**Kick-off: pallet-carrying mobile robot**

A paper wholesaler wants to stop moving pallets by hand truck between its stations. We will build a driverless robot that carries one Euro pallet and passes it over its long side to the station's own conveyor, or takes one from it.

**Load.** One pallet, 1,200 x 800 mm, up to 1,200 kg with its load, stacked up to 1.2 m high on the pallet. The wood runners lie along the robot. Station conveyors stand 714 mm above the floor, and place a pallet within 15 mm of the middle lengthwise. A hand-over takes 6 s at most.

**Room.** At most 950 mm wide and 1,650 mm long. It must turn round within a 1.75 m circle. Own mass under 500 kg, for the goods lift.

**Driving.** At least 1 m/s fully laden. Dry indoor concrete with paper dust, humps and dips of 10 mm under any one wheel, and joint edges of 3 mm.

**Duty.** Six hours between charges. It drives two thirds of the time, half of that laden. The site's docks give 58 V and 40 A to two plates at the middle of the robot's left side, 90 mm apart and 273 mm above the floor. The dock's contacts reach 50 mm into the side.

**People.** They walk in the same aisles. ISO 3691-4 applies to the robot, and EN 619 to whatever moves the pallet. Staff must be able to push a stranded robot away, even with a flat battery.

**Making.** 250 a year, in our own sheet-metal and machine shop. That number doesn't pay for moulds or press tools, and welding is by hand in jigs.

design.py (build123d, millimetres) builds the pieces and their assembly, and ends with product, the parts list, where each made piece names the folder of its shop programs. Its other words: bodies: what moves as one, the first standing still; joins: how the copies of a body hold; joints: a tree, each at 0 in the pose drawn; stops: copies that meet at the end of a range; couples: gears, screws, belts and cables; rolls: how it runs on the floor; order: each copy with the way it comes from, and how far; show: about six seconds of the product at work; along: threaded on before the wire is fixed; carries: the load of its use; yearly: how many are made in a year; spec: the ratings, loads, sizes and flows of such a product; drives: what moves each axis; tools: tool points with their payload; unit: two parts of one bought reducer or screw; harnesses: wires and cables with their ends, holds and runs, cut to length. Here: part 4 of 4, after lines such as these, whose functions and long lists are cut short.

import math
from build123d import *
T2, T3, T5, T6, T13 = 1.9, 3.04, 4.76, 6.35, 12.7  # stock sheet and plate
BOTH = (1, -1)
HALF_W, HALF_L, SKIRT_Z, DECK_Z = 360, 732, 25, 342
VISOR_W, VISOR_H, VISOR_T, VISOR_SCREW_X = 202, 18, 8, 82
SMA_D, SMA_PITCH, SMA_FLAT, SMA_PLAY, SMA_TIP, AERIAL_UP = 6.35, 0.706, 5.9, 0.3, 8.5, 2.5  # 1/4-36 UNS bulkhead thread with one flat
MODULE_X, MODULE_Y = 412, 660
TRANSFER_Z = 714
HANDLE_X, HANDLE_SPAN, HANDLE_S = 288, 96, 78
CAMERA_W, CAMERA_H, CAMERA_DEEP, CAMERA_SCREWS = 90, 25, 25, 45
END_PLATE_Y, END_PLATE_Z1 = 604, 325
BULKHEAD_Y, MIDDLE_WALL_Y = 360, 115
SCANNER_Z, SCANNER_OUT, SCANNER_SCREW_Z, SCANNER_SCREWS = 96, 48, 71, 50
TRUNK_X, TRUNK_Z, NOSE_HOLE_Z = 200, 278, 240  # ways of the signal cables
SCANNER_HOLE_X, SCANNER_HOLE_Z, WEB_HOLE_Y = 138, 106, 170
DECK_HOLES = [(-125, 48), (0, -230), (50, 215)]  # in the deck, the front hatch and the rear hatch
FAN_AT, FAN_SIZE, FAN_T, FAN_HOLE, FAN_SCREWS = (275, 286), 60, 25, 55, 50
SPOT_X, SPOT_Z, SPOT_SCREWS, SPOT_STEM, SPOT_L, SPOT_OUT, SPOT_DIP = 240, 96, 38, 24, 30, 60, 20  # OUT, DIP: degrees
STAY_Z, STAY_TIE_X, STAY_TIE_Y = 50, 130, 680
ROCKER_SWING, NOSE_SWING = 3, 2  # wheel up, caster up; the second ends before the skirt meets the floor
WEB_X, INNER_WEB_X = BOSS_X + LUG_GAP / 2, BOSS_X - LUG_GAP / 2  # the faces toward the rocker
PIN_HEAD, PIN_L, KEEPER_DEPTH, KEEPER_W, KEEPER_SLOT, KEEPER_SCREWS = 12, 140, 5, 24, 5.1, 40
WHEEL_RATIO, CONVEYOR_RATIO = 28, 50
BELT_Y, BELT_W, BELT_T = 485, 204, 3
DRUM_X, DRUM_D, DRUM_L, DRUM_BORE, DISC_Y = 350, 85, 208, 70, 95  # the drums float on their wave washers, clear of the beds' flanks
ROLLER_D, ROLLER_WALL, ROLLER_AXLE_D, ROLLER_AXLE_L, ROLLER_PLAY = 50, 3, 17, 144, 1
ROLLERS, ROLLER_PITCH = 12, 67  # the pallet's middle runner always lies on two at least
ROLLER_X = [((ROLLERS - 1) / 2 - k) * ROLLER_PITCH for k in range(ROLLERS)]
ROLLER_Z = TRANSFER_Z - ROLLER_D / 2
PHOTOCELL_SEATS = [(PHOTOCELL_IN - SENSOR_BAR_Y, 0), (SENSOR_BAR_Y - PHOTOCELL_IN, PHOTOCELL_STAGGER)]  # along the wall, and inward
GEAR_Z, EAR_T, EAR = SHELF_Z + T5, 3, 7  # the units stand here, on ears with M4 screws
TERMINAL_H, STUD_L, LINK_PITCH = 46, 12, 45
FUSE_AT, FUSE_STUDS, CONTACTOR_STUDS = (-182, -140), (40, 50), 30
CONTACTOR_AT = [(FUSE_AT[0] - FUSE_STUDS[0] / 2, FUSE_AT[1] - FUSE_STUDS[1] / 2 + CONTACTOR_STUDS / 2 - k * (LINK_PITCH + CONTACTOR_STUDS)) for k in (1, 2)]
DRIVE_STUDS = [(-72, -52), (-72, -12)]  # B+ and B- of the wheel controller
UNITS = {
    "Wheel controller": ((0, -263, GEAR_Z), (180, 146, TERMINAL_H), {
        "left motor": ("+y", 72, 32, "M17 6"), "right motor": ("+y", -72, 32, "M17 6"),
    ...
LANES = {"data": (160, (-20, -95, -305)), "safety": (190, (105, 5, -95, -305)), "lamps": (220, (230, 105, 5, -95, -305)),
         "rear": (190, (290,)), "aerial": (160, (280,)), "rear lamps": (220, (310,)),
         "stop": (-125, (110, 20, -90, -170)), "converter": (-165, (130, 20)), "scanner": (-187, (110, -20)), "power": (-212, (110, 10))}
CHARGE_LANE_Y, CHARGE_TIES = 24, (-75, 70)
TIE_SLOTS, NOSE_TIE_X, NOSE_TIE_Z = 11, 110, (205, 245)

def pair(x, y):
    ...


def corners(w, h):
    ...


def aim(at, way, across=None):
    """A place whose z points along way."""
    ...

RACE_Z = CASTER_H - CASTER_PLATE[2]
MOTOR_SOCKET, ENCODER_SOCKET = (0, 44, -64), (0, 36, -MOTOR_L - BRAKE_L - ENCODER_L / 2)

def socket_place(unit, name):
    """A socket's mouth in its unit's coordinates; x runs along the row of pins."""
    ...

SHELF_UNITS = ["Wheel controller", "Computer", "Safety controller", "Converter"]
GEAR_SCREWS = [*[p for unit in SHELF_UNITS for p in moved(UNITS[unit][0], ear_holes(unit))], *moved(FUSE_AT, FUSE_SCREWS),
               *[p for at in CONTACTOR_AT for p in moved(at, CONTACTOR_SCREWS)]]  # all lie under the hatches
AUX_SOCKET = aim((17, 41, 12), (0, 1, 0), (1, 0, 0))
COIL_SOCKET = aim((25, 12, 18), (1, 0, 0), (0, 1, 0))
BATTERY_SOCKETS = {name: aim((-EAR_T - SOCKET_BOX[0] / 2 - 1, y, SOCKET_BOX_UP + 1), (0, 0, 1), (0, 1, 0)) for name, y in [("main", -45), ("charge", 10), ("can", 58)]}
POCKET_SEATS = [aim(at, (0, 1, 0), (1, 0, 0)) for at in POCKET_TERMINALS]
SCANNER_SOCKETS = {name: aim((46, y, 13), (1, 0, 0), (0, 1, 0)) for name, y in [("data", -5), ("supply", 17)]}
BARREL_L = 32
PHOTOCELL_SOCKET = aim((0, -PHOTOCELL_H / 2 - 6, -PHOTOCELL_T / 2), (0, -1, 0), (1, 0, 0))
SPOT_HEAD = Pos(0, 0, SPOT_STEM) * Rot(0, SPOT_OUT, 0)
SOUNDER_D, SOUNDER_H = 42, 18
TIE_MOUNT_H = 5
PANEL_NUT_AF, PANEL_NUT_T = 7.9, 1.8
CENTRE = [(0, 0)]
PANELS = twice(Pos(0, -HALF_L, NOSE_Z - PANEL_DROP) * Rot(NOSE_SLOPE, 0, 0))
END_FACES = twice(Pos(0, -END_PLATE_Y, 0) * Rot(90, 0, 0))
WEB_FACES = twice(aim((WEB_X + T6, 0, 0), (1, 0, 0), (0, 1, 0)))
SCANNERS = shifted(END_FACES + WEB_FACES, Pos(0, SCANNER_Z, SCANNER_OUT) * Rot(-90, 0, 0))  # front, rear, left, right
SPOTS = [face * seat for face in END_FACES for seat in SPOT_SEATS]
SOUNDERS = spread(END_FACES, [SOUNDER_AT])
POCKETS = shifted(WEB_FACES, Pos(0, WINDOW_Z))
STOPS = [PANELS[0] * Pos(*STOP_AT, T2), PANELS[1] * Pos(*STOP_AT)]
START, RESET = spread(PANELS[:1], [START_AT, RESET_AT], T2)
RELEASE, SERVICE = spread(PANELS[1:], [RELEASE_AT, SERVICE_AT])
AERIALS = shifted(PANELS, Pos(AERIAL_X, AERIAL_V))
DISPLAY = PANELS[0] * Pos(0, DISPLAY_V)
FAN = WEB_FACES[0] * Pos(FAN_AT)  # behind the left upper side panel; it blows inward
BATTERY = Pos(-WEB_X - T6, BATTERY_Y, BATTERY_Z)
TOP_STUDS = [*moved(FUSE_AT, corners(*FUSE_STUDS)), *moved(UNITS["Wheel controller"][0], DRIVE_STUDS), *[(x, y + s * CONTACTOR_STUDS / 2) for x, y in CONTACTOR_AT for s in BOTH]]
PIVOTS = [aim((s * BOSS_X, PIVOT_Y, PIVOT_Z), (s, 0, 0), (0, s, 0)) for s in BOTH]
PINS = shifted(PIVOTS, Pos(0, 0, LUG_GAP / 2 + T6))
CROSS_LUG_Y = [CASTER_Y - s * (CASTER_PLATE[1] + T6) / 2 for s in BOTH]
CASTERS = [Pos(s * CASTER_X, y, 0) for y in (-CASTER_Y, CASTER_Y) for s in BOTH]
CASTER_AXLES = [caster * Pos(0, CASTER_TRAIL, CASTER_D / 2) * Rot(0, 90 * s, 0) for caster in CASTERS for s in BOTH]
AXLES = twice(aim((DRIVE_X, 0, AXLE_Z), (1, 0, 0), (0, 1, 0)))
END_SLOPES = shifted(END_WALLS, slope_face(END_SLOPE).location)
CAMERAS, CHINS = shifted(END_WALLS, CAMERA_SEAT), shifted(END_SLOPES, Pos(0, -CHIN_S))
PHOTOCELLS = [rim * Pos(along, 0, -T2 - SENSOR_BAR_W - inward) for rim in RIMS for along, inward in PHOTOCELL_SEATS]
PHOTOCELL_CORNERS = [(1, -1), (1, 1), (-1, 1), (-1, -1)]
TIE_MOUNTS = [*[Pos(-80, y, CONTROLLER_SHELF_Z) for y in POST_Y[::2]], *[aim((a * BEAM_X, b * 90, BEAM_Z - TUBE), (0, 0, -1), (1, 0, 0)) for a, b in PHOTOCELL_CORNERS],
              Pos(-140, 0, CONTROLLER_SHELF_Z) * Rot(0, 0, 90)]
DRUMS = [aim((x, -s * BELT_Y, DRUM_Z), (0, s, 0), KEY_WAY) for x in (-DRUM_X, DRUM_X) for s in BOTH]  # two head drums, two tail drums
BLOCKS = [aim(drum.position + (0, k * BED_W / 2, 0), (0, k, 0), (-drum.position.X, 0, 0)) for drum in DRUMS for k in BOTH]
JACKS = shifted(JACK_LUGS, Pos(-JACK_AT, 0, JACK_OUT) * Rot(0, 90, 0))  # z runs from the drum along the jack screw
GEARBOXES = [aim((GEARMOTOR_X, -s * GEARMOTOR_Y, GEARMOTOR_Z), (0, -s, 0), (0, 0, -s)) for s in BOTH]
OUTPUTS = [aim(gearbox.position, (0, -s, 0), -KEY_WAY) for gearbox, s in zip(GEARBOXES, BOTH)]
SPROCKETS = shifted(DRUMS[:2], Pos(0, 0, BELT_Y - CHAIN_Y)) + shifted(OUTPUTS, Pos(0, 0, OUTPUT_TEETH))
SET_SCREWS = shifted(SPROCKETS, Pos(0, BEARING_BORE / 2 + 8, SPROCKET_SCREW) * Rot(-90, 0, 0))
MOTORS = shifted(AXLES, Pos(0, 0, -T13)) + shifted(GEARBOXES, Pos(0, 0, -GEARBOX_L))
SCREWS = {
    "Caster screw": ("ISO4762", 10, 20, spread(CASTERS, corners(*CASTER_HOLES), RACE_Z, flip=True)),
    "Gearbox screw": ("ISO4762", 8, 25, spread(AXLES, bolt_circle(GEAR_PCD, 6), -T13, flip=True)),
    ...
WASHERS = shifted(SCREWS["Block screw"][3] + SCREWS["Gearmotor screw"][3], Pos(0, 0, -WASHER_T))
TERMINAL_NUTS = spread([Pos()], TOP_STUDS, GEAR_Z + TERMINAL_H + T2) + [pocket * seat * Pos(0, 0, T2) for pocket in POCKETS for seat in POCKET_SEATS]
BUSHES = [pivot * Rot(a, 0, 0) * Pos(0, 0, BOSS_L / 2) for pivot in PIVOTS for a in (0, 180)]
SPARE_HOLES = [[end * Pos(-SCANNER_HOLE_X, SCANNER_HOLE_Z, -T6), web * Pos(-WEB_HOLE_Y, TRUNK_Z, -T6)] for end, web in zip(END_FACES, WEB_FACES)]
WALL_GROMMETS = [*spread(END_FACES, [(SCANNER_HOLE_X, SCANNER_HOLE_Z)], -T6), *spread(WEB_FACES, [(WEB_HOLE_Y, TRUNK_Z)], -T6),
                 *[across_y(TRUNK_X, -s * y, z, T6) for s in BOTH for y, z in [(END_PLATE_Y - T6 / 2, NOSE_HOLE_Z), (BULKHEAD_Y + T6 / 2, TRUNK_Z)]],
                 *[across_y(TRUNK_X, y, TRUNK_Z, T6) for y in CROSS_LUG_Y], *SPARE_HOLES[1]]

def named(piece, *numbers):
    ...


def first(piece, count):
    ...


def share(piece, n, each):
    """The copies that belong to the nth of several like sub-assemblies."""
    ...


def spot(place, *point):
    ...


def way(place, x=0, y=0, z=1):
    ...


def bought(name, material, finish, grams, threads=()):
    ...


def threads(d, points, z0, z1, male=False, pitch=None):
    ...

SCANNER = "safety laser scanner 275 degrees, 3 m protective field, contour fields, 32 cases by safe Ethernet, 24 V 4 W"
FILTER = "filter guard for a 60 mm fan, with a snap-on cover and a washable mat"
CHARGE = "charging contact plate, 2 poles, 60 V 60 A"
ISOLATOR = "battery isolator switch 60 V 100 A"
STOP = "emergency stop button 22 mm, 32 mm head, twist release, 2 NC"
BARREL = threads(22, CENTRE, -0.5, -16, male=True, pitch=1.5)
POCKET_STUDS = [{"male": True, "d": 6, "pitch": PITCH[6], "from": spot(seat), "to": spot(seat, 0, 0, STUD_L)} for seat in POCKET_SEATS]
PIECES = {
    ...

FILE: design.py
    "Battery": bought("LiFePO4 battery pack 51.2 V 40 Ah with BMS protection, thermistor, precharge, switched charge port and a 50 A fuse in each port", "steel", "#1f6f9c paint", 28000),
    "Wheel controller": bought("two-axis servo controller 60 V, 2 x 36 A peak, 24 V logic supply, inrush limiter, safe stop 1 and safe torque off, encoder outputs, "
                               "brake outputs with a two-channel safe release input, 15 A fused link", "aluminium", "black paint", 1400, threads(6, DRIVE_STUDS, TERMINAL_H, TERMINAL_H + STUD_L, male=True)),
    "Conveyor controller": bought("two-axis servo controller 60 V, 2 x 17 A peak, 24 V logic supply, safe stop 1 and safe torque off, safe standstill outputs, "
                                  "brake outputs, eight sensor inputs looped through to the safety socket", "aluminium", "black paint", 800),
    "Computer": bought("fanless computer 24 V 35 W with wireless client, CAN and RS-485", "aluminium", "aluminium", 900),
    "Safety controller": bought("safety controller with five-port switch for safe Ethernet, two-axis safe speed monitor, 20 inputs, 12 outputs, 24 V 8 W", "PC", "yellow plastic", 480),
    "Converter": bought("DC-DC converter 48 V to 24 V, 200 W, output proof against back-feeding", "aluminium", "aluminium", 420),
    "Fuse box": bought("fuse box 58 V, 40 A main fuse, 5 A auxiliary fuse, negative bar", "PA6", "dark grey plastic", 260, threads(6, corners(*FUSE_STUDS), TERMINAL_H, TERMINAL_H + STUD_L, male=True)),
    "Contactor": bought("sealed DC contactor 100 A, 24 V 4 W coil, 1 NC mirror contact", "PA6", "black plastic", 190, threads(6, [(0, s * CONTACTOR_STUDS / 2) for s in BOTH], TERMINAL_H, TERMINAL_H + STUD_L, male=True)),
    "Fan": bought("axial fan 60 x 60 x 25, 24 V 2 W", "PBT", "black plastic", 64),
    "Fan filter": bought(FILTER, "ABS", "black plastic", 10),
    "Filter cover": bought(FILTER, "ABS", "black plastic", 6),
    "Floor spot": bought("blue LED floor spot, 24 V 3 W, with leads", "aluminium", "black paint", 45),
    "Sounder": bought("piezo warning sounder 24 V 30 mA, 95 dB at 1 m, with leads", "ABS", "black plastic", 20),
    "Charge block": bought(CHARGE, "PA6", "black plastic", 520, POCKET_STUDS),
    "Charge pad": bought(CHARGE, "brass", "brass", 80),
    "Isolator": bought(ISOLATOR, "PA6", "black plastic", 450, POCKET_STUDS),
    "Isolator knob": bought(ISOLATOR, "PA6", "red plastic", 25),
    "Scanner": bought(SCANNER, "aluminium", "black plastic", 660, threads(5, pair(SCANNER_SCREWS / 2, 0), 0, 9)),
    "Scanner display": bought(SCANNER, "PC", "#ff5a1e plastic", 1),
    "Scanner lamp": bought(SCANNER, "PC", "#ffc832 plastic", 0.1),
    "Display": bought("7 inch open-frame touch display, USB-C, 5 V 4 W", "glass", "#2a7fb0 plastic", 320),
    "Start button": bought("push button 22 mm, 1 NO, green lamp 24 V", "PC", "#5fe08a plastic", 22, BARREL),
    "Reset button": bought("push button 22 mm, 1 NO, white", "PC", "white plastic", 20, BARREL),
    "Release socket": bought("panel socket 22 mm, four poles, for a hand-held release button with 2 NO on a 5 m cord", "PA6", "black plastic", 20, BARREL),
    "Service socket": bought("panel socket 22 mm, two poles, 24 V 10 A", "PA6", "black plastic", 18, BARREL),
    "Stop button": bought(STOP, "PA6", "yellow plastic", 30, BARREL),
    "Stop head": bought(STOP, "PA6", "red plastic", 10),
    "Button nut": bought("knurled fixing ring M22 x 1.5", "PA6", "grey plastic", 3, threads(22, CENTRE, 0, -6, pitch=1.5)),
    "Aerial socket": bought("SMA bulkhead coupler for a D-hole", "brass", "brass", 5, threads(SMA_D, CENTRE, -T3, SMA_TIP, male=True, pitch=SMA_PITCH)),
    "Aerial nut": bought("thin panel nut 1/4-36, hexagon 7.9, 1.8 thick, brass", "brass", "nickel", 0.39, threads(SMA_D, CENTRE, 0, PANEL_NUT_T, pitch=SMA_PITCH)),
    "Aerial": bought("whip aerial 2.4 and 5 GHz, SMA", "ABS", "black plastic", 9, threads(SMA_D, CENTRE, AERIAL_UP, SMA_TIP, pitch=SMA_PITCH)),
    "Camera": bought("stereo depth camera 90 x 25 x 25, USB-C, 5 V 2 W", "aluminium", "#1b1d1f paint", 75, threads(3, pair(CAMERA_SCREWS / 2, 0), 0, 6)),
    "Photocell": bought("photoelectric sensor with background suppression and two switching distances, 24 V 0.5 W, M8 plug", "ABS", "dark grey plastic", 40),
    "Handle": bought("inclined bow handle, 96 centres, M5", "aluminium", "#e0500f paint", 25, threads(5, pair(HANDLE_SPAN / 2, 0), 0, 8)),
    **{name: {**bought(f"snap-in rubber cable bush, hole 40, bore 32, {t} mm panel", "rubber", "black rubber", 8), "flexible": True} for name, t in [("Deck grommet", 2), ("Wall grommet", 6.5)]},
    "Blanking plug": bought("blind rubber grommet, hole 40, 6.5 mm panel", "rubber", "black rubber", 10),
    "Web plug": bought("blind rubber grommet, hole 55, 6.5 mm panel", "rubber", "black rubber", 14),
    "Tie mount": bought("self-adhesive cable tie mount 20 x 20", "PA6", "white plastic", 1),
    "Pallet": {**bought("Euro pallet EN 13698-1, 1200 x 800", "pine", "pine", 22000), "prop": True},
}

# Bodies and joints

ROCKERS, STRANDS = ["left rocker", "right rocker"], ["front", "rear"]
CASTER_NAMES = ["front left", "front right", "rear left", "rear right"]
DRUM_SHAFTS = first("Head shaft", 2) + first("Tail shaft", 2)


def motor_case(n):
    return [f"Motor stator-{n}", f"Motor brake-{n}", f"Motor encoder-{n}"]


def caster_mount(n):
    return [f"Caster pad-{n}", f"Caster plate-{n}", *share("Caster screw", n, 4)]


def wheel_hub(n):
    return [f"Wheel gearbox hub-{n}", f"Hub seal-{n}", *share("Hub bearing", n, 2)]


def drum(n):
    return [DRUM_SHAFTS[n - 1], f"Drum shell-{n}", f"Drum lagging-{n}", *share("Drum disc", n, 2), *share("Bearing inner ring", n, 2)]


def keyed_sprocket(n):
    return [f"Sprocket-{n}", f"Key-{n}", f"Set screw-{n}"]


BODIES, JOINTS = {"frame": ["Side web-1"]}, []


def hinge(name, on, at, axis, members, **more):
    BODIES[name] = members
    JOINTS.append({"name": name, "type": "hinge", "on": on, "moves": name, "at": at, "axis": axis, **more})


for n, rocker in enumerate(ROCKERS, 1):
    carried = [*caster_mount(n), f"Drive plate-{n}", f"Wheel gearbox housing-{n}", *share("Gearbox screw", n, 6), *motor_case(n), *share("Motor screw", n, 4)]
    hinge(rocker, "frame", spot(PIVOTS[n - 1]), [1, 0, 0], [f"Side rocker tube-{n}", f"Pivot boss-{n}", *share("Pivot bush", n, 2), *carried],
          range=[-NOSE_SWING, ROCKER_SWING], holds_by="load")  # it has no drive: it swings only as an uneven floor lifts or drops its wheels
for n, side in enumerate(["left", "right"], 1):
    hinge(f"{side} wheel", f"{side} rocker", spot(AXLES[n - 1]), [1, 0, 0], [*wheel_hub(n), f"Wheel rim-{n}", f"Tyre-{n}", *share("Wheel screw", n, 6)])
    hinge(f"{side} rotor", f"{side} rocker", spot(AXLES[n - 1]), [1, 0, 0], [f"Motor rotor-{n}", f"Wheel gearbox sun-{n}"])
for n, corner in enumerate(CASTER_NAMES, 1):
    hinge(f"{corner} swivel", ROCKERS[n - 1] if n < 3 else "frame", spot(CASTERS[n - 1], 0, 0, RACE_Z), [0, 0, 1], [f"Caster fork-{n}"])
    for k in (2 * n - 1, 2 * n):
        hinge(f"caster wheel {k}", f"{corner} swivel", spot(CASTER_AXLES[k - 1]), [1, 0, 0], [f"Caster wheels-{k}"])
for n, end in enumerate(STRANDS, 1):
    hinge(f"{end} conveyor", "frame", spot(OUTPUTS[n - 1]), [0, 1, 0], [f"Conveyor gearbox output-{n}", *keyed_sprocket(n + 2)])
    hinge(f"{end} conveyor rotor", "frame", spot(OUTPUTS[n - 1]), [0, 1, 0], [f"Motor rotor-{n + 2}", f"Conveyor gearbox sun-{n}"])
    hinge(f"{end} head drum", "frame", spot(DRUMS[n - 1]), [0, 1, 0], [*drum(n), *keyed_sprocket(n)])
    hinge(f"{end} tail drum", "frame", spot(DRUMS[n + 1]), [0, 1, 0], drum(n + 2))
for n, x in enumerate(ROLLER_X, 1):
    hinge(f"roller {n}", "frame", [x, 0, ROLLER_Z], [0, 1, 0], [f"Roller tube-{n}"])
BODIES["pallet"] = ["Pallet-1"]
JOINTS.append({"name": "pallet", "type": "slide", "on": "frame", "moves": "pallet", "at": [0, 0, TRANSFER_Z], "axis": [1, 0, 0], "range": [-850, 850],
               "loose": True})  # it lies on the belts, which take it along by friction and hand it to a station's conveyor


def joined(how, one, *others):
    return [[one, other, how] for other in others]


def on_bed(piece, n):
    """The copies at a strand's head drum and tail drum."""
    return share(piece, n, 2) + share(piece, n + 2, 2)


JOINS = [  # welds are MIG fillets, but for the spot-welded camera brackets
    *joined("weld", "Middle wall-1", *first("Side web", 2), *first("Inner web", 2), "Battery tray-1", "Battery guide-1", "Battery stop-1", *named("Shelf tab", 5, 6)),
    *joined("weld", "Bulkhead-1", *first("Inner web", 2), *named("Shelf tab", 3, 4, 7, 8)),
    *joined("weld", "Rear bulkhead-1", "Battery tray-1", "Battery guide-2", "Battery stop-1", *named("Shelf tab", 1, 2)),
    *joined("weld", "Roller rail-1", *first("Beam", 2), *first("Rail end", 2)),
    *joined("weld", "Beam-2", *first("Gearmotor plate", 2)),
    *joined("weld", "Cross tie-2", "Controller shelf-1"),
    *[[post, f"Sensor bar-{n}", "weld"] for n, post in enumerate(named("Cover post", 4, 8), 1)],
    *[[post, f"Inner sensor bar-{n}", "weld"] for n, post in enumerate(named("Cover post", 1, 5), 1)],
    *joined("glue", "Control panel-1", "Display-1"),
    *joined("press", "Deck-1", *first("Clinch nut", 8)),
    *[[tube, f"Tie mount-{n}", "glue"] for n, tube in enumerate(named("Cross tie", 1, 3) + named("Beam", 1, 1, 2, 2) + ["Cross tie-2"], 1)],
    *[[f"Terminal nut-{n}", f"Terminal cap-{n}", "press"] for n in range(1, len(TERMINAL_NUTS) + 1)],
]
for n in (1, 2):
    JOINS += joined("weld", f"Side web-{n}", "Bulkhead-1", "Rear bulkhead-1", *first("End plate", 2), *first("Cross lug", 2), f"Top rail-{n}", f"Stop plate-{n}", f"Side pocket-{n}")
    JOINS += joined("weld", f"Stop post-{n}", f"Side web-{n}", f"Top rail-{n}", f"Stop pad-{n}")
    JOINS += joined("weld", f"Cross lug-{n}", *named("Caster pad", 3, 4))
    JOINS += joined("weld", f"Inner web-{n}", f"Stop plate-{n}")
    JOINS += joined("weld", f"End plate-{n}", *share("Slot plate", n, 2), *share("Panel bar", n, 2), *share("Strip lug", n, 2), f"Skirt stay-{n}")
    JOINS += joined("weld", f"Side rocker tube-{n}", f"Pivot boss-{n}", f"Caster pad-{n}", f"Drive plate-{n}") + joined("press", f"Pivot boss-{n}", *share("Pivot bush", n, 2))
    JOINS += joined("weld", f"Base rail-{n}", *share("Post", n, 3))
    JOINS += joined("weld", f"Beam-{n}", *share("Post", n, 3), *share("Edge post", n, 2), *share("Cover post", n, 4), *share("Bed pad", n, 4), *share("Lifting lug", n, 2))
    JOINS += joined("press", f"Side wall-{n}", *share("Corner nut", n, 2))
    JOINS += joined("weld", f"Belt bed-{n}", *on_bed("Nut plate", n), *on_bed("Rest lug", n), *on_bed("Jack lug", n)) + joined("glue", f"Belt bed-{n}", f"Glide strip-{n}")
    JOINS += joined("weld", f"End wall-{n}", f"Camera bracket-{n}")
    JOINS += joined("glue", f"End cover-{n}", *share("Corner lens", n, 2), *share("Corner grille", n, 2), f"Kick plate-{n}")
    JOINS += joined("glue", f"Upper side panel-{n}", f"Rub strip-{n}") + joined("glue", f"Lower side panel-{n}", f"Rub strip-{n + 2}")
    JOINS += joined("glue", f"Edge rail-{n}", *share("Rail cap", n, 2))
    JOINS += joined("glue", f"Wheel rim-{n}", f"Tyre-{n}")  # a wheel coverer casts the tread on the primed rim
    JOINS += joined("press", f"Top rail-{n}", f"Dowel-{n}")
for n in (1, 2, 3):
    JOINS += joined("weld", f"Cross tie-{n}", *named("Post", n, n + 3))
for n, shaft in enumerate(DRUM_SHAFTS, 1):
    JOINS += joined("weld", shaft, *share("Drum disc", n, 2)) + joined("weld", f"Drum shell-{n}", *share("Drum disc", n, 2))
    JOINS += joined("press", shaft, *share("Bearing inner ring", n, 2)) + joined("glue", f"Drum shell-{n}", f"Drum lagging-{n}")

# Order of assembly

ABOVE, BELOW, LEFT, RIGHT, AHEAD, BEHIND = [0, 0, 1], [0, 0, -1], [1, 0, 0], [-1, 0, 0], [0, -1, 0], [0, 1, 0]
OUTBOARD, ENDWAYS = {1: LEFT, 2: RIGHT}, {1: AHEAD, 2: BEHIND}


def put(what, side=None, travel=60):
    step = {"put": [what] if isinstance(what, str) else what}
    return {**step, "from": side, "travel": travel} if side else step


def each_along(names, places, travel=40, z=1):
    """Each copy comes in along its own axis; those that come the same way share a step."""
    ways = {}
    for name in names:
        ways.setdefault(tuple(way(places[int(name.rpartition("-")[2]) - 1], z=z)), []).append(name)
    return [put(same, list(side), travel) for side, same in ways.items()]


def fasten(name, n=1, each=None):
    _, _, length, places = SCREWS[name]
    return each_along(share(name, n, each or len(places)), places, length + 2)


def aside(name, side, travel, *steps):
    return [{"group": name, "steps": list(steps)}, put(f"@{name}", side, travel)]


def fit_caster(n):
    return [put([f"Caster plate-{n}", f"Caster fork-{n}", *share("Caster wheels", n, 2)], BELOW), *fasten("Caster screw", n, 4)]


def fit_motor(n):
    return [put([*motor_case(n), f"Motor rotor-{n}"], way(MOTORS[n - 1], z=-1), 35), *fasten("Motor screw", n, 4)]


def hang_rocker(n, *steps):
    return [*aside(ROCKERS[n - 1], BELOW, 260, *steps), put(f"Pivot pin-{n}", way(PINS[n - 1]), PIN_L), put(f"Keeper-{n}", ABOVE, 12), *fasten("Keeper screw", n, 2)]


def side_rocker(n):
    out, inward = OUTBOARD[n], OUTBOARD[3 - n]
    return hang_rocker(
        n, put(f"Side rocker tube-{n}"), put(f"Pivot boss-{n}", out, 120), put(f"Drive plate-{n}", inward), put(f"Caster pad-{n}", BELOW),
        *each_along(share("Pivot bush", n, 2), BUSHES),
        put([f"Wheel gearbox housing-{n}", f"Wheel gearbox sun-{n}", *wheel_hub(n)], out), *fasten("Gearbox screw", n, 6), *fit_motor(n), *fit_caster(n))


def fit_wheel(n):
    """It goes on through the side web."""
    return [*aside(f"wheel {n}", OUTBOARD[n], 170, put(f"Wheel rim-{n}"), put(f"Tyre-{n}", OUTBOARD[3 - n], 70)), *fasten("Wheel screw", n, 6),
            put(f"Wheel door-{n}", OUTBOARD[n], 100), *fasten("Door screw", n, 4)]


def fit_sprocket(n):
    place = SPROCKETS[n - 1]
    return [put(f"Key-{n}", way(place, 1, 0, 0), 20), put(f"Sprocket-{n}", way(place), 40), *each_along([f"Set screw-{n}"], SET_SCREWS, 15)]


def fit_gearmotor(n):
    return [{"group": f"gearmotor {n}", "steps": [put([f"Conveyor gearbox {part}-{n}" for part in ("housing", "output", "sun")]), *fit_motor(n + 2)]},
            {"put": [f"@gearmotor {n}"], "path": [way(GEARBOXES[n - 1], z=-66), [-150, 0, 0]]}, put(share("Washer", n + 4, 4), ENDWAYS[n], 80),
            put(share("Gearmotor screw", n, 4), ENDWAYS[n], 80), *fit_sprocket(n + 2)]


def fit_drum(n):
    steps = [put(DRUM_SHAFTS[n - 1]), put(f"Drum disc-{2 * n - 1}", way(DRUMS[n - 1]), 130), put(f"Drum disc-{2 * n}", way(DRUMS[n - 1], z=-1)), put(f"Drum shell-{n}", way(DRUMS[n - 1], z=-1), 260),
             {"put": [f"Drum lagging-{n}"], "in_place": "wound"}]  # the strip is wound on edge to edge, once the welded drum is turned and plated
    for k in (2 * n - 1, 2 * n):
        steps += [put(what, way(BLOCKS[k - 1]), 110) for what in ([f"Bearing inner ring-{k}", f"Bearing outer ring-{k}"], f"Wave washer-{k}", f"Bearing block-{k}")]
    return [*aside(f"drum {n}", RIGHT if n < 3 else LEFT, 140, *steps), *each_along(share("Washer", n, 4), WASHERS), *fasten("Block screw", n, 4)]


def strand(n):
    return [put(f"Belt bed-{n}"), put(on_bed("Nut plate", n), BELOW, 100), *each_along(on_bed("Rest lug", n) + on_bed("Jack lug", n), BLOCKS),
            put(f"Glide strip-{n}", ABOVE), *fit_drum(n), *fit_drum(n + 2),
            {"put": [f"Belt-{n}"], "in_place": "wound"},  # threaded round the drums and closed with its lacing pin
            *each_along(on_bed("Jack nut", n), JACKS), *each_along(on_bed("Jack screw", n), JACKS), *fit_sprocket(n),
            put(f"Nip guard-{n}", RIGHT, 90), put(f"Nip guard-{n + 2}", LEFT, 90), *fasten("Guard screw", n, 2), *fasten("Guard screw", n + 2, 2)]


def end_wall(n):
    out = way(END_SLOPES[n - 1])
    return aside(f"end wall {n}", ENDWAYS[n], 160, put(f"End wall-{n}"), put(f"Camera bracket-{n}", ENDWAYS[3 - n]), put(f"Camera-{n}", way(CAMERAS[n - 1])), *fasten("Camera screw", n, 2),
                 put([f"Camera guard-{n}", *share("Handle", n, 2)], out), *fasten("Chin screw", n, 2), *fasten("Handle screw", n, 4))


def side_wall(n):
    return aside(f"side wall {n}", OUTBOARD[n], 100, put(f"Side wall-{n}"), put(share("Corner nut", n, 2), BELOW, 15))


def nose_panel_steps(n, panel, *devices):
    up, down = way(PANELS[n - 1]), way(PANELS[n - 1], z=-1)
    return [*aside(f"panel {n}", up, 80, put(panel), *devices, put([f"Stop button-{n}", f"Stop head-{n}"], up),
                   put(share("Button nut", n, 3), down), put(f"Aerial socket-{n}", down), put(f"Aerial nut-{n}", up)), *fasten("Panel screw", n, 4)]


def on_terminals(piece):
    top = len(TOP_STUDS)
    return [put(first(piece, top), ABOVE, 15), *[{"put": named(piece, top + 2 * n + 1, top + 2 * n + 2), "path": [[0, 0, STUD_L], way(pocket, z=-40), [0, 0, 80]]} for n, pocket in enumerate(POCKETS)]]


def for_both(steps):
    return [step for n in (1, 2) for step in steps(n)]


ORDER = [
    # the frame is welded
    put("Middle wall-1"), put(first("Inner web", 2), AHEAD), put("Bulkhead-1", AHEAD), put(["Battery tray-1", "Battery guide-1"], BEHIND), put("Battery stop-1", BEHIND),
    put("Rear bulkhead-1", BEHIND), put(["Battery guide-2", *share("Shelf tab", 2, 4)], ABOVE, 300), put(first("Shelf tab", 4), ABOVE, 120), put(first("Side web", 2), ABOVE, 320),
    put(first("Cross lug", 2), BELOW, 100), put(named("Caster pad", 3, 4), BELOW), put(first("Stop plate", 2), ABOVE, 120),
    *for_both(lambda n: [put(f"Side pocket-{n}", OUTBOARD[n]), put(f"End plate-{n}", ENDWAYS[n]), put(f"Slot plate-{2 * n - 1}", ENDWAYS[n]), put(f"Slot plate-{2 * n}", ENDWAYS[n]),
                         put([f"Skirt stay-{n}", *share("Panel bar", n, 2)], ENDWAYS[n]), put(share("Strip lug", n, 2), BELOW, 140)]),
    put(first("Top rail", 2), ABOVE), *for_both(lambda n: [put(f"Stop post-{n}", OUTBOARD[n], 100)]), put(first("Stop pad", 2), BELOW),
    # running gear
    put(first("Buffer", 2) + first("Nose buffer", 2), BELOW, 220), *for_both(side_rocker), *for_both(fit_wheel), *fit_caster(3), *fit_caster(4),
    # electrics
    *each_along(first("Wall grommet", len(WALL_GROMMETS)), WALL_GROMMETS, 15),
    *each_along(first("Blanking plug", 2), SPARE_HOLES[0], 15), put("Web plug-1", RIGHT, 15),
    put("Fan-1", LEFT, 100), put(["Fan filter-1", "Filter cover-1"], LEFT, 100), *fasten("Fan screw"), put("Battery-1", RIGHT, 560), *fasten("Battery screw"),
    *aside("electronics", ABOVE, 150, put("Electronics plate-1"), put([*[f"{unit}-1" for unit in SHELF_UNITS], "Fuse box-1", *first("Contactor", 2)], ABOVE),
           put(first("Unit screw", len(GEAR_SCREWS)), ABOVE, 70),
           put(first("Bus link", 2), ABOVE), put(first("Standoff", 4), ABOVE), put("Distribution board-1", ABOVE), *fasten("Board screw", 1, 4)),
    *fasten("Plate screw"), put("Belly plate-1", BELOW), *fasten("Belly screw"),
    put(["Charge block-1", *first("Charge pad", 2)], LEFT, 130), put(["Isolator-1", "Isolator knob-1"], RIGHT, 130), *fasten("Pocket screw"),
    *[step for n, face in enumerate(END_FACES + WEB_FACES, 1) for step in aside(
        f"scanner {n}", way(face), 150, put(f"Scanner bracket-{n}"), put([f"Scanner-{n}", f"Scanner display-{n}", f"Scanner lamp-{n}"], ABOVE), *fasten("Scanner screw", n, 2))],
    *fasten("Bracket screw"), *for_both(lambda n: [put([*share("Floor spot", n, 2), f"Sounder-{n}"], ENDWAYS[n], 130)]), *fasten("Warner screw"),
    *for_both(lambda n: [put(share("Standoff", n + 1, 4), ENDWAYS[n]), put(share("Lamp board", n, 2), ENDWAYS[n]), *fasten("Board screw", n + 1, 4)]),
    *nose_panel_steps(1, "Control panel-1", put("Display-1", way(DISPLAY, z=-1)), put("Button plate-1", way(DISPLAY)), put(["Start button-1", "Reset button-1"], way(DISPLAY))),
    *nose_panel_steps(2, "Rear panel-1", put(["Release socket-1", "Service socket-1"], way(RELEASE))),
    *on_terminals("Terminal nut"), *on_terminals("Terminal cap"),
    # covers
    *for_both(lambda n: aside(f"cover {n}", ENDWAYS[n], 220, put(f"End cover-{n}"), put([*share("Corner lens", n, 2), *share("Corner grille", n, 2), f"Kick plate-{n}"], ENDWAYS[3 - n], 200),
                              put(f"Visor-{n}", ENDWAYS[n]), *fasten("Visor screw", n, 2), put(share("Visor nut", n, 2), ENDWAYS[3 - n], 20))),
    *fasten("Cover screw"), *fasten("Kick screw"),
    *for_both(lambda n: [put(share("Channel strip", n, 2), OUTBOARD[n], 110)]), *fasten("Strip screw"),
    *for_both(lambda n: aside(f"upper side {n}", OUTBOARD[n], 100, put(f"Upper side panel-{n}"), put(f"Rub strip-{n}", OUTBOARD[n]))),
    *for_both(lambda n: aside(f"lower side {n}", OUTBOARD[n], 100, put(f"Lower side panel-{n}"), put(f"Rub strip-{n + 2}", OUTBOARD[n]))),
    *fasten("Side screw"), put(first("Dowel", 2), ABOVE),
    *aside("deck", ABOVE, 60, put("Deck-1"), put(first("Clinch nut", 8), BELOW, 15), put("Deck grommet-1", ABOVE, 15)),
    *aside("front hatch", ABOVE, 60, put("Front hatch-1"), put("Deck grommet-2", ABOVE, 15)),
    *aside("rear hatch", ABOVE, 60, put("Rear hatch-1"), put("Deck grommet-3", ABOVE, 15)), *fasten("Hatch screw"),
    # load module
    *aside("module frame", ABOVE, 60, put("Base rail-1"), put(first("Post", 3), ABOVE), put(first("Cross tie", 3), RIGHT), put(share("Post", 2, 3), RIGHT), put("Base rail-2", BELOW),
           put(first("Beam", 2), ABOVE), put("Controller shelf-1", ABOVE), put(first("Gearmotor plate", 2), RIGHT, 120),
           put([*first("Edge post", 4), *first("Cover post", 8), *first("Bed pad", 8), *first("Lifting lug", 4), "Roller rail-1"], ABOVE),
           *for_both(lambda n: [put([f"Rail end-{n}", f"Sensor bar-{n}", f"Inner sensor bar-{n}"], OUTBOARD[n])])),
    *fasten("Mount screw"), put("Conveyor controller-1", ABOVE), *fasten("Controller screw"), *each_along(first("Tie mount", len(TIE_MOUNTS)), TIE_MOUNTS, 20),
    put(first("Photocell", 4), ABOVE), *fasten("Sensor screw"),
    *for_both(fit_gearmotor), *for_both(lambda n: aside(f"{STRANDS[n - 1]} strand", ABOVE, 200, *strand(n))), *fasten("Bed screw"),
    *[{"put": [chain], "in_place": "wound"} for chain in first("Chain", 2)],  # laid round the sprockets and closed with its connecting link
    *[put([f"Roller axle-{n}", f"Roller tube-{n}"], ABOVE) for n in range(1, len(ROLLER_X) + 1)], *fasten("Roller screw"),
    *for_both(end_wall), *fasten("End wall screw"), *for_both(side_wall), *fasten("Wall screw"), *fasten("Photocell screw"),
    *for_both(lambda n: aside(f"edge rail {n}", ABOVE, 60, put(f"Edge rail-{n}"), put(f"Rail cap-{2 * n - 1}", OUTBOARD[n]), put(f"Rail cap-{2 * n}", OUTBOARD[3 - n]))),
    *fasten("Rail screw"), put(first("Top cover", 2), ABOVE), *fasten("Top cover screw"), *each_along(first("Aerial", 2), AERIALS, 15),
    put("Pallet-1", ABOVE),
]


# Wiring
# 51.2 V, 25 A: battery with its 50 A fuse > isolator > 40 A fuse > contactors 1 and 2 in series > wheel controller > 15 A link > conveyor controller.
# 51.2 V, 3.6 A: isolator > 5 A fuse > converter.   58 V, 40 A: charge pads > the battery's switched and fused charge port.
#   The leads of charge block and isolator have the slack to let each be drawn 115 out of its pocket; the isolator's short lead is undone at the fuse box.
# 24 V, 8 A: converter > distribution board > computer (3 A fuse); safety controller (2 A); logic, encoders and brakes of both servo controllers (4 A),
#   which so stay alive with the contactors open; turn lamps, floor spots, sounders and fan (1.5 A).
#   With a dead battery the service socket feeds this rail, through an 8 A fuse and a diode.
# Motors (10 A; peak 36 A at the wheels, 17 A at the belts), brakes and encoders: their servo controller, by one motor cable and one encoder cable each.
# Both wheel encoders go on to the safety controller, which chooses the scanners' fields by speed and direction, and holds cornering to 0.8 m/s2.
#   Each scanner has a supply lead, and an Ethernet lead for its safe field selection, its safe outputs and its scan data.
# Scanners, both stop buttons (two channels), start and reset: safety controller. It asks for safe stop 1: the motors brake at 1 m/s2, in 0.63 m;
#   at rest, or if the ramp isn't kept, it takes the torque off and the brakes fall in, which alone give 1.1 m/s2 and 0.57 m at the rated load.
#   A stop button then drops both contactors too; their mirror contacts, fed with test pulses, must show them open before a reset.
# Wheels and belts each have their own safe stop and torque-off lines, and never have torque together. The belts get it only when the wheels stand braked
#   and a side scanner recognises the station.
# Brake release: hand-held button (two channels) > release socket > safety controller > wheel controller (two channels), while the button is held, no stop is pressed and it rolls under 0.3 m/s.
# Plugs within each other's reach are alike only where their pins are; those are told apart by labels.

def plug(copy, place, by, **more):
    return {"on": copy, "by": by, "at": spot(place), "out": way(place), "row": way(place, 1, 0, 0), **more}


def port(unit, name):
    return plug(f"{unit}-1", Pos(UNITS[unit][0]) * socket_place(unit, name), UNITS[unit][2][name][3], keyed="label")


def header(ref, board="Distribution board-1"):
    return {"board": board, "ref": ref}


def top_lug(copy, n, out):
    return {"on": copy, "by": "ring M6", "at": [*TOP_STUDS[n], GEAR_Z + TERMINAL_H], "out": out, "row": ABOVE}


def pocket_lug(copy, pocket, n):
    return {"on": copy, "by": "ring M6", "at": spot(pocket * POCKET_SEATS[n]), "out": way(pocket, z=-1), "row": ABOVE}


def behind(copy, place, depth, by):
    return plug(copy, place * Pos(0, 0, -depth) * Rot(180, 0, 0), by)


def scanner_ends(n, side):
    sockets = {name: SCANNERS[n - 1] * place for name, place in SCANNER_SOCKETS.items()}
    return {"a": port("Safety controller", side), "switch": port("Safety controller", f"{side} data"),
            **{name: plug(f"Scanner-{n}", sockets[name], "M12 4", keyed=f"{code} coding") for name, code in [("supply", "A"), ("data", "D")]}}


def tie(copy, at, along):
    return {"tie": copy, "at": at, "along": along}


def lane(name, d):
    """Ties t1, t2, ... for a bundle d across."""
    x, ties = LANES[name]
    return {f"t{n}": tie("Electronics plate-1", [x, y, GEAR_Z + d / 2], BEHIND) for n, y in enumerate(ties, 1)}


def nose_tie(n, x, row, off):
    return tie(f"End plate-{n}", spot(END_FACES[n - 1], x, NOSE_TIE_Z[row], off), LEFT)


def on_mount(n, d):
    return tie(f"Tie mount-{n}", spot(TIE_MOUNTS[n - 1], 0, 0, TIE_MOUNT_H + d / 2), way(TIE_MOUNTS[n - 1], 1, 0, 0))


def fork(at, along):
    return {"at": at, "along": along}


def trunk(side, dx, dz):
    """Points through the grommets toward the front (-1) or the rear (1)."""
    walls = [(BULKHEAD_Y, TRUNK_Z), *[(y - T6 / 2, TRUNK_Z) for y in CROSS_LUG_Y if side > 0], (END_PLATE_Y - T6, NOSE_HOLE_Z)]
    return [[TRUNK_X + dx, side * (y + step), z + dz] for y, z in walls for step in (-5, 10)]


def from_battery(dy, dz):
    """Points inward through the grommet above the battery's front plate."""
    return [[-WEB_X - out, WEB_HOLE_Y + dy, TRUNK_Z + dz] for out in (10, -5)]

def wires(a, b, size, *cores):
    """cores: net, pin at a, pin at b, colour, amps."""
    return [[net, f"{a}.{pin_a}", f"{b}.{pin_b}", f"{size} {colour}", amps] for net, pin_a, pin_b, colour, amps in cores]


def cable(kind, a, b, nets, amps, **other_amps):
    colours = ["white", "brown", "green", "yellow", "grey", "pink", "blue", "red", "black", "violet", "grey-pink", "red-blue", "white-green", "brown-green"]  # DIN 47100
    return {"kind": kind, "from": a, "to": b, "cores": [[net, str(k + 1), str(k + 1), colours[k], other_amps.get(net, amps)] for k, net in enumerate(nets.split())]}


def ready_made(kind, d, a, b, amps=0):
    return {"kind": kind, "d": d, "from": a, "to": b, "amps": amps}


SCANNER_CABLES = [{"kind": "2x0.34 cable", "from": "a", "to": "supply", "cores": [["SAFE24", "1", "1", "brown", 0.2], ["GND", "2", "3", "blue", 0.2]]},
                  ready_made("Cat6", 5.5, "switch", "data")]


def two_channels(end, net, pin):
    """Test pulses out to two contacts and back, on four pins of the safety controller's plug from pin on."""
    return wires("a", end, "AWG22", ("TEST1", pin, 1, "orange", 0.01), (f"{net}1", pin + 1, 2, "orange", 0.01), ("TEST2", pin + 2, 3, "violet", 0.01), (f"{net}2", pin + 3, 4, "violet", 0.01))


def supply(a, b, size, plus, minus, amps):
    return wires(a, b, size, (plus, 1, 1, "red", amps), (minus, 2, 2, "black", amps))


def can(a, b):
    return wires(a, b, "AWG22", ("CAN_H", 1, 1, "yellow", 0.05), ("CAN_L", 2, 2, "green", 0.05), ("CAN_GND", 3, 3, "black", 0.05))


HARNESSES, HEAVY = [], "10 mm2 silicone"


def sensor_cores(n):  # IEC 60947-5-2
    return [[net, pin, pin, colour, 0.03] for net, pin, colour in [("LOGIC24", "1", "brown"), (f"DECK{n}", "2", "white"), ("GND", "3", "blue"), (f"RUNNER{n}", "4", "black")]]


def harness(name, ends, *runs, after="Panel screw-8", **more):
    HARNESSES.append({"name": name, "after": after, "ends": ends, "runs": list(runs), **more})


def covered(cover, *via):
    return {"via": list(via), "cover": cover}


harness("Battery leads", {"battery": plug("Battery-1", BATTERY * BATTERY_SOCKETS["main"], "SB50"), "plus": pocket_lug("Isolator-1", POCKETS[1], 1), "minus": top_lug("Fuse box-1", 0, BEHIND)},
        ["battery", 190, [-300, 180, 255], *from_battery(-4, -7), [-222, 150, 262], "t1", 195, [-215, 78, 280], [-205, 50, 318], [-185, 22, 295], [-210, 20, 268], "plus"], ["t1", 101, "t2", 135, [-190, -50, 272], "minus"], holds=lane("power", 12),
        wires=[["B+", "battery.1", "plus.1", f"{HEAVY} red", 28], ["B-", "battery.2", "minus.1", f"{HEAVY} black", 28]])
harness("Isolator lead", {"a": pocket_lug("Isolator-1", POCKETS[1], 0), "b": top_lug("Fuse box-1", 1, BEHIND)}, ["a", 110, "b"], wires=wires("a", "b", HEAVY, ("MAIN+", 1, 1, "red", 28)))
harness("Drive plus", {"a": top_lug("Contactor-2", 9, LEFT), "b": top_lug("Wheel controller-1", 4, RIGHT)}, ["a", 110, "b"], wires=wires("a", "b", HEAVY, ("DRIVE+", 1, 1, "red", 25)))
harness("Drive minus", {"a": top_lug("Fuse box-1", 2, AHEAD), "b": top_lug("Wheel controller-1", 5, RIGHT)}, ["a", 145, "b"], wires=wires("a", "b", HEAVY, ("B-", 1, 1, "black", 25)))
harness("Charge leads", {"battery": plug("Battery-1", BATTERY * BATTERY_SOCKETS["charge"], "SB50", keyed="housing colour"), "plus": pocket_lug("Charge block-1", POCKETS[0], 0),
                         "minus": pocket_lug("Charge block-1", POCKETS[0], 1)},
        ["battery", 435, [-305, 230, 268], [-305, 185, 285], *from_battery(0, 7), [-205, 150, 285], [-178, 95, 278], [-150, 40, 266], "t1", 146, "t2", 150, [112, 10, 275], [118, -45, 310], "y"],
        ["y", 160, [180, -35, 318], [195, 15, 290], "plus"], ["y", 155, [205, -70, 310], [205, -35, 280], "minus"],
        holds={**{f"t{n}": tie("Electronics plate-1", [x, CHARGE_LANE_Y, GEAR_Z + 7], LEFT) for n, x in enumerate(CHARGE_TIES, 1)}, "y": fork([150, -62, 318], LEFT)},
        wires=[["CHARGE+", "battery.1", "plus.1", f"{HEAVY} red", 40], ["CHARGE-", "battery.2", "minus.1", f"{HEAVY} black", 40]])
harness("Converter feed", {"a": plug("Fuse box-1", Pos(*FUSE_AT, GEAR_Z) * AUX_SOCKET, "Mini-Fit 2x1"), "b": port("Converter", "in")}, ["a", 111, "t2", 111, "t1", 106, "b"],
        holds=lane("converter", 4), wires=supply("a", "b", "AWG18", "AUX+", "B-", 3.6))
harness("Board feed", {"a": port("Converter", "out"), "b": header("J1")}, ["a", 125, [-68, 302, 316], "b"],
        wires=wires("a", "b", "AWG18", *[(net, pin, pin, colour, 3.5) for pin, (net, colour) in enumerate(2 * [("+24V", "red")] + 2 * [("GND", "black")], 1)]))
harness("Computer feed", {"a": header("J2"), "b": port("Computer", "supply")}, covered("twisted", "a", 200, [-27, 250, 310], [-34, 145, 320], "b"),
        wires=wires("a", "b", "AWG20", ("PC24", 1, 1, "red", 1.5), ("BUS_A", 2, 2, "white", 0.05), ("GND", 3, 3, "black", 1.5), ("BUS_B", 4, 4, "brown", 0.05)))
harness("Safety feed", {"a": header("J3"), "b": port("Safety controller", "supply")}, ["a", 95, [-7, 246, 318], "b"], wires=supply("a", "b", "AWG22", "SAFE24", "GND", 1.4))
harness("Safe speed", {"a": port("Wheel controller", "speed"), "b": port("Safety controller", "speed")}, ["a", 380, [0, -60, 285], [0, 40, 305], [0, 130, 332], "b"],
        cables=[cable("8x0.14 screened cable", "a", "b", "SIN1+ SIN1- COS1+ COS1- SIN2+ SIN2- COS2+ COS2-", 0.01)])
harness("Battery data", {"a": plug("Battery-1", BATTERY * BATTERY_SOCKETS["can"], "Micro-Fit 2x3"), "b": port("Computer", "battery")},
        covered("twisted", "a", 485, [-284, 280, 262], [-284, 205, 274], *from_battery(10, -4), [-140, 195, 305], [-52, 112, 318], "b"), wires=can("a", "b"))
harness("Network", {"a": port("Computer", "network"), "b": port("Safety controller", "network")}, ["a", 160, [-125, 160, 280], "b"], cables=[ready_made("Cat6", 5.5, "a", "b")])

for n, (unit, side, after, *lengths) in enumerate([("Wheel controller", "left ", "Plate screw-4", 190, 195), ("Wheel controller", "right ", "Plate screw-4", 190, 195),
                                                   *[("Conveyor controller", f"{end} ", "Gearmotor screw-8", 195, 198) for end in STRANDS]], 1):
    power = [[net, str(k), str(k), colour, amps] for k, (net, colour, amps) in enumerate([("U", "black", 10), ("V", "brown", 10), ("W", "grey", 10), ("FRAME", "green-yellow", 0),
                                                                                          ("BRAKE+", "white 0.5 mm2", 0.6), ("BRAKE-", "blue 0.5 mm2", 0.6)], 1)]
    harness(f"Motor {n}", {"a": port(unit, f"{side}motor"), "b": plug(f"Motor stator-{n}", MOTORS[n - 1] * aim(MOTOR_SOCKET, (0, 1, 0)), "M17 6")}, ["a", lengths[0], "b"], after=after,
            cables=[{"kind": "6x1.5 screened robot cable", "d": 9, "from": "a", "to": "b", "cores": power}])
    harness(f"Encoder {n}", {"a": port(unit, f"{side}encoder"), "b": plug(f"Motor encoder-{n}", MOTORS[n - 1] * aim(ENCODER_SOCKET, (0, 1, 0)), "M12 8")}, ["a", lengths[1], "b"], after=after,
            cables=[cable("8x0.14 screened robot cable", "a", "b", "+5V GND SIN+ SIN- COS+ COS- DATA+ DATA-", 0.1)])

harness("Front safety", {**scanner_ends(1, "front"), "stop": behind("Stop button-1", STOPS[0], BARREL_L, "JST XH 4"),
                         "start": behind("Start button-1", START, BARREL_L, "JST XH 5"), "reset": behind("Reset button-1", RESET, BARREL_L, "JST XH 2")},
        covered("braid", "a", 150, [165, 165, 250], "t1", 101, "t2", 101, "t3", 211, "t4", 125, *trunk(-1, 0, 7)[:2], "bay"), ["switch", 125, [160, 152, 268], "t1"],
        ["bay", 285, [165, -520, 260], [115, -585, 215], "wall", 260, [20, -570, 175], [60, -535, 125], [122, -545, 106], "split"],
        ["split", 110, [130, -635, 106], "data"], ["split", 85, [125, -622, 106], "supply"],
        covered("braid", "bay", 225, *trunk(-1, 0, 7)[2:], "nose"), ["nose", 55, "stop"], ["nose", 60, "start"], ["nose", 65, [214, -640, 258], "reset"],
        holds={**lane("safety", 11), "bay": fork([TRUNK_X, -410, 284], BEHIND), "wall": nose_tie(1, 60, 0, -T6 - 5.2), "nose": fork([TRUNK_X, -624, 247], BEHIND),
               "split": fork([SCANNER_HOLE_X - 2, -585, SCANNER_HOLE_Z - 2], BEHIND)}, cables=SCANNER_CABLES,
        wires=[*two_channels("stop", "STOP", 3), *wires("a", "reset", "AWG22", ("RESET+", 11, 1, "red", 0.01), ("RESET", 12, 2, "blue", 0.01)),
               *wires("a", "start", "AWG22", ("START+", 7, 1, "red", 0.01), ("START", 8, 2, "white", 0.01), ("READY", 9, 3, "green", 0.02), ("GND", 10, 4, "black", 0.02))])
harness("Rear safety", {**scanner_ends(2, "rear"), "stop": behind("Stop button-2", STOPS[1], BARREL_L, "JST XH 4"), "hand": behind("Release socket-1", RELEASE, BARREL_L, "JST XH 5")},
        covered("braid", "a", 155, [165, 225, 250], "t1", 225, *trunk(1, -3, 7)[:4], "bay"), ["switch", 135, [162, 235, 268], "t1"],
        ["bay", 350, [195, 542, 282], [150, 580, 262], [20, 590, 215], "wall", 205, [-115, 575, 190], [-128, 535, 145], "split"],
        ["split", 110, [-130, 635, 106], "data"], ["split", 85, [-125, 622, 106], "supply"],
        covered("braid", "bay", 150, *trunk(1, 0, 7)[4:], "nose"), ["nose", 55, "hand"], covered("braid", "nose", 105, [170, 634, 247], "n1", 222, "n2", 145, [-200, 645, 245], "stop"),
        holds={**lane("rear", 11), "bay": fork([TRUNK_X - 3, 490, 285], BEHIND), "wall": nose_tie(2, 60, 0, -T6 - 5.2), "nose": fork([TRUNK_X, 620, 247], BEHIND),
               "split": fork([2 - SCANNER_HOLE_X, 585, SCANNER_HOLE_Z - 2], BEHIND), "n1": nose_tie(2, -NOSE_TIE_X, 1, 2.5), "n2": nose_tie(2, NOSE_TIE_X, 1, 2.5)},
        cables=SCANNER_CABLES, wires=[*two_channels("stop", "STOP", 3), *two_channels("hand", "HAND", 7)])
SIDE_DROP = [(258, WEB_HOLE_Y - 3, TRUNK_Z - 3), (276, WEB_HOLE_Y - 3, TRUNK_Z - 3), (305, 168, 240)]


def side_scanner(n, side, join, *lead, **ties):
    """Its two leads meet at join, and part again above the scanner."""
    s = BOTH[n - 3]
    harness(f"{side.capitalize()} scanner", scanner_ends(n, side), ["a", 85, "join"], ["switch", 66, "join"], ["join", *lead, *[[s * x, s * y, z] for x, y, z in SIDE_DROP], "split"],
            ["split", 130, [s * 308, s * 145, 118], "data"], ["split", 125, [s * 298, s * 145, 120], "supply"],
            holds={**ties, "join": fork(join, LEFT), "split": fork([s * 297, s * 168, 170], ABOVE)}, cables=SCANNER_CABLES)


side_scanner(3, "left", [171, 184, 279], 234)
side_scanner(4, "right", [-141, 194, 256], 105, "t1", 131, [-187, 45, 255], "t2", 325, [-226, -95, 255], [-230, -140, 270], **lane("scanner", 11))
harness("Stop outputs", {"a": port("Safety controller", "stop"), "drive": port("Wheel controller", "stop"), "board": header("J7"),
                         **{f"k{n}": plug(f"Contactor-{n}", Pos(*at, GEAR_Z) * COIL_SOCKET, "Micro-Fit 2x2", keyed="label") for n, at in enumerate(CONTACTOR_AT, 1)}},
        covered("braid", "a", 110, [-110, 158, 248], "t1", 91, "t2", 111, "t3", 81, "t4"), ["t4", 55, "drive"], ["t4", 75, "k1"], ["t4", 150, [-135, -265, 252], "k2"],
        covered("braid", "board", 260, [-55, 275, 300], [-100, 225, 275], [-128, 170, 247], "t1"), holds=lane("stop", 9),
        wires=[*wires("a", "drive", "AWG22", ("STO1", 1, 1, "orange", 0.02), ("STO2", 2, 2, "violet", 0.02), ("GND", 3, 3, "black", 0.1), ("SS1", 4, 4, "yellow", 0.02),
                      ("RELEASE1", 5, 6, "white", 0.02), ("RELEASE2", 6, 8, "grey", 0.02)),
               *wires("board", "drive", "AWG20", ("LOGIC24", 1, 5, "red", 3), ("GND", 2, 7, "black", 3)),
               *[wire for n in (1, 2) for wire in wires("a", f"k{n}", "AWG22", (f"COIL{n}", 4 * n + 3, 1, "red", 0.2), ("GND", 4 * n + 4, 2, "black", 0.2),
                                                        (f"OPEN{n}", 4 * n + 5, 3, "white", 0.01), (f"TEST{n}", 4 * n + 6, 4, "blue", 0.01))]])

harness("Front data", {"can": port("Computer", "can"), "usb": port("Computer", "display"), "radio": port("Computer", "front aerial"), "drive": port("Wheel controller", "can"),
                       "display": behind("Display-1", DISPLAY, 16, "USB-C"), "aerial": behind("Aerial socket-1", AERIALS[0], T3 + 11, "SMA")},
        covered("twisted", "can", 118, [135, 30, 262], "t1"), ["usb", 138, [152, 55, 250], "t1"], ["radio", 180, [160, 80, 250], "t1"], covered("twisted", "t2", 160, [140, -205, 262], "drive"),
        covered("braid", "t1", 76, "t2", 211, "t3", 450, *trunk(-1, -8, -6), [160, -640, 240], "n1"), ["n1", 145, [30, -635, 240], "display"], ["n1", 222, "n2", 150, [-150, -645, 238], [-115, -682, 245], "aerial"],
        holds={**lane("data", 8), "n1": nose_tie(1, NOSE_TIE_X, 1, 4), "n2": nose_tie(1, -NOSE_TIE_X, 1, 1.6)}, wires=can("can", "drive"),
        cables=[ready_made("USB cable", 4, "usb", "display", 0.8), ready_made("coax", 2.8, "radio", "aerial")])
harness("Rear aerial", {"radio": port("Computer", "rear aerial"), "aerial": behind("Aerial socket-2", AERIALS[1], T3 + 11, "SMA")},
        ["radio", 210, [135, 150, 295], [150, 205, 285], "t1", 515, *trunk(1, -7, -7), [160, 660, 232], [115, 682, 245], "aerial"], holds=lane("aerial", 3.2), cables=[ready_made("coax", 2.8, "radio", "aerial")])


def warners(n, header_ref, pins):
    """Ends, runs, holds and wires of the turn lamps, floor spots and sounder at the front (1) or the rear (2), from the breakout "bay" on."""
    s, (left, right) = 2 * n - 3, [(1, 2), (4, 3)][n - 1]
    ends = {"a": header(header_ref), "left": header("J1", f"Lamp board-{left}"), "right": header("J1", f"Lamp board-{right}"),
            **{f"{side} spot": plug(f"Floor spot-{k}", SPOTS[k - 1] * SPOT_HEAD * Pos(0, 0, -SPOT_L / 2) * Rot(180, 0, 0), "lead") for side, k in [("left", left), ("right", right)]},
            "sounder": plug(f"Sounder-{n}", SOUNDERS[n - 1] * aim((-SOUNDER_D / 2, 0, SOUNDER_H / 2), (-1, 0, 0)), "lead")}
    runs = [covered("tape", "bay", 85, *trunk(s, 9, -5)[-2:], "nose"), ["nose", 110, [260, s * 652, 230], "left"], ["nose", 140, [185, s * 648, 212], "n1", 222, "n2", 210, [-255, s * 650, 220], "right"],
            covered("tape", "bay", 330, [175, s * 578, 215], [148, s * 578, 135], *[[SCANNER_HOLE_X + 8, s * y, SCANNER_HOLE_Z + 6] for y in (594, 610)], [170, s * 655, 70], "s1"),
            ["s1", 165, [185, s * 665, 60], [200, s * 620, 95], "left spot"], covered("tape", "s1", 262, "s2"), ["s2", 160, [-185, s * 665, 60], [-200, s * 620, 95], "right spot"],
            [f"s{3 - n}", 120, [s * 152, s * 660, 56], [s * 130, s * 620, 80], "sounder"]]
    holds = {"bay": fork([TRUNK_X + 9, s * 556, 262], BEHIND), "nose": fork([TRUNK_X + 9, s * 624, 232], BEHIND),
             **{f"n{k}": nose_tie(n, -s * x * NOSE_TIE_X, 0, 1.6) for k, x in enumerate(BOTH, 1)},
             **{f"s{k}": tie(f"Skirt stay-{n}", [x * STAY_TIE_X, s * STAY_TIE_Y, STAY_Z + 2.5], LEFT) for k, x in enumerate(BOTH, 1)}}
    spots = ["FRONT", "REAR"][n - 1]
    loads = [("left", "LEFT>LAMP", 0.06), ("right", "RIGHT>LAMP", 0.06), ("left spot", spots, 0.13), ("right spot", spots, 0.13), ("sounder", "HORN", 0.03)]
    return ends, runs, holds, [wire for k, (end, net, amps) in enumerate(loads, 1) for wire in wires("a", end, "AWG24", ("AUX24", k, 1, "red", amps), (net, k + pins // 2, 2, "black", amps))]


ends, runs, holds, cores = warners(1, "J4", 10)
harness("Front lamps", ends, covered("tape", "a", 180, [130, 272, 300], [200, 262, 272], "t1", 126, "t2", 101, "t3", 101, "t4", 211, "t5", 270, *trunk(-1, 9, -5)[:2], "bay"), *runs,
        holds={**lane("lamps", 6), **holds}, wires=cores)
ends, runs, holds, cores = warners(2, "J5", 12)
harness("Rear lamps", {**ends, "b": header("J8"), "socket": behind("Service socket-1", SERVICE, BARREL_L, "JST VH 2")},
        covered("tape", "a", 195, [130, 300, 305], [205, 278, 272], "t1", 275, *trunk(1, 9, -5)[:-2], "bay"), *runs,
        covered("tape", "b", 245, [110, 318, 315], [212, 272, 280], "t1"), ["nose", 78, "socket"], holds={**lane("rear lamps", 8), **holds},
        wires=[*cores, *wires("b", "socket", "AWG18", ("SERVICE24", 2, 1, "orange", 5.5), ("GND", 1, 2, "black", 5.5))])
harness("Fan lead", {"a": header("J9"), "fan": plug("Fan-1", FAN * aim((-FAN_SIZE / 2, 10, 20), (-1, 0, 0)), "lead")},
        covered("sleeve", "a", 330, [125, 250, 315], [225, 190, 305], *[[x, WEB_HOLE_Y + 7, TRUNK_Z + 7] for x, _, _ in SIDE_DROP[:2]], [292, 200, 292], "fan"),
        wires=wires("a", "fan", "AWG24", ("AUX24", 2, 1, "red", 0.09), ("FAN", 1, 2, "blue", 0.09)))

harness("Module power", {"a": port("Wheel controller", "link"), "b": port("Conveyor controller", "link")}, covered("braid", "a", 248, [-6, -230, 350], [-10, -160, 425], "b"),
        wires=supply("a", "b", "AWG16 silicone", "LINK+", "B-", 11))
harness("Module data", {"a": port("Wheel controller", "bus"), "b": port("Conveyor controller", "bus")}, ["a", 253, [7, -230, 350], [11, -160, 425], "b"],
        cables=[cable("5x0.5 screened cable", "a", "b", "CAN_H CAN_L CAN_GND GND LOGIC24", 0.05, GND=1.6, LOGIC24=1.6)])
harness("Module safety", {"a": port("Safety controller", "module"), "b": port("Conveyor controller", "safety")}, ["a", 185, [*DECK_HOLES[2], 360], "b"],
        cables=[cable("14x0.14 screened cable", "a", "b", "BELT_STO1 BELT_STO2 BELT_SS1 GND STILL1 STILL2 " + " ".join(f"RUNNER{n} DECK{n}" for n in (1, 2, 3, 4)), 0.02, GND=0.1)])
for n, (end, s) in enumerate([("front", -1), ("rear", 1)], 1):
    x, y = DECK_HOLES[0]
    rise = [[x, y + 6 * s, 325], [x, y + 6 * s, 360]]
    route, ties = ([205, *rise, "t0", 550], {"t0": on_mount(7, 4)}) if n == 1 else ([625, *rise, [x - 15, y + 55, 418]], {})
    harness(f"Camera {n}", {"a": port("Computer", f"{end} camera"), "b": behind(f"Camera-{n}", CAMERAS[n - 1], 0, "USB-C")},
            ["a", *route, [x - 15, s * 440, 418], "t1", 168, [-15, s * 525, 422], "b"],
            holds={**ties, "t1": on_mount(n, 4)}, cables=[ready_made("USB cable", 4, "a", "b", 0.4)])
for n, ((sx, sy), (_, inward)) in enumerate(zip(PHOTOCELL_CORNERS, 2 * PHOTOCELL_SEATS), 1):
    harness(f"Photocell {n}", {"a": port("Conveyor controller", f"eye {n}"), "b": plug(f"Photocell-{n}", PHOTOCELLS[n - 1] * PHOTOCELL_SOCKET, "M8 4")},
            ["a", 258 - 32 * sx, [30 + sx * 85, sy * 58, 528], "t1", 255 if inward else 275, [sx * 325, sy * 105, 530], [sx * (385 - inward), sy * 225, 580], "b"], after=f"Roller screw-{2 * ROLLERS}",
            holds={"t1": on_mount(n + 2, 4.8)}, cables=[{"kind": "4x0.25 cable", "from": "a", "to": "b", "cores": sensor_cores(n)}])

WHEEL_DRIVE = {"rated": 33, "peak": 122, "speed": 642, "brake": True}  # 1.27 N m and 3000 rpm through 28:1; 1.12 m/s
BELT_DRIVE = {"rated": 57, "peak": 95, "speed": 225, "brake": True}  # 1.27 N m through 50:1, the two in step; 0.18 m/s; the chain pulls 3.3 kN at the peak
PAYLOAD = 1200


def feed(travel):
    """The belts take the pallet along, and the pallet turns the rollers."""
    rollers = {f"roller {n + 1}": math.degrees(2 * travel / ROLLER_D) for n in range(len(ROLLER_X))}
    return {**{f"{end} conveyor": math.degrees(travel / (DRUM_D / 2 + BELT_T)) for end in STRANDS}, "pallet": travel, **rollers}


product = {
    "name": "Pallet-carrying mobile robot with cross conveyor",
    "yearly": 250,
    "pieces": PIECES,
    "bodies": BODIES,
    "joins": JOINS,
    "joints": JOINTS,
    "stops": [stop for n, rocker in enumerate(ROCKERS, 1) for stop in (
        {"joint": rocker, "at": ROCKER_SWING, "between": [f"Side rocker tube-{n}", f"Buffer-{n}"]},
        {"joint": rocker, "at": -NOSE_SWING, "between": [f"Caster pad-{n}", f"Nose buffer-{n}"]})],
    "couples": [
        *[{"follows": f"{side} rotor", "drive": f"{side} wheel", "ratio": -WHEEL_RATIO, "between": [f"Wheel gearbox sun-{n}", f"Wheel gearbox hub-{n}"], "unit": True}
          for n, side in enumerate(["left", "right"], 1)],  # the bought gearboxes are drawn without their planets
        *[couple for n, end in enumerate(STRANDS, 1) for couple in (
            {"follows": f"{end} conveyor rotor", "drive": f"{end} conveyor", "ratio": CONVEYOR_RATIO, "between": [f"Conveyor gearbox sun-{n}", f"Conveyor gearbox output-{n}"], "unit": True},
            {"follows": f"{end} head drum", "drive": f"{end} conveyor", "between": named("Sprocket", n, n + 2), "belt": f"Chain-{n}"},
            {"follows": f"{end} tail drum", "drive": f"{end} head drum", "between": named("Drum lagging", n + 2, n), "belt": f"Belt-{n}"})],
    ],
    "drives": [
        {"joint": "left wheel", "by": ["Motor stator-1", "Motor rotor-1"], **WHEEL_DRIVE},
        {"joint": "right wheel", "by": ["Motor stator-2", "Motor rotor-2"], **WHEEL_DRIVE},
        *[{"joint": f"{end} conveyor", "by": [f"Motor stator-{n}", f"Motor rotor-{n}"], **BELT_DRIVE} for n, end in enumerate(STRANDS, 3)],
    ],
    "rolls": {"along": [0, -1, 0], "wheels": [["left wheel", "Tyre-1"], ["right wheel", "Tyre-2"], *[[f"caster wheel {n}", f"Caster wheels-{n}"] for n in range(1, len(CASTER_AXLES) + 1)]]},
    "tools": [{"on": "Belt bed-1", "at": [0, 0, TRANSFER_Z], "payload_kg": PAYLOAD}],
    "carries": [{"on": [*first("Belt bed", 2), *named("Roller tube", 1, 2, 6, 7, 11, 12)], "newtons": round(PAYLOAD * 9.81)}],
    "harnesses": HARNESSES,
    "order": ORDER,
    "show": [
        {"move": {"roll": 600}, "seconds": 1.4},
        {"move": feed(240), "seconds": 2.2},
        {"move": feed(0), "seconds": 2.2},
        {"move": {"roll": 1100}, "seconds": 1.2},
    ],
    "spec": {"size": [2 * MODULE_X, 2 * (HALF_L + VISOR_T), None], "grams": 400000, "volts": 51.2, "run_hours": 6},
}
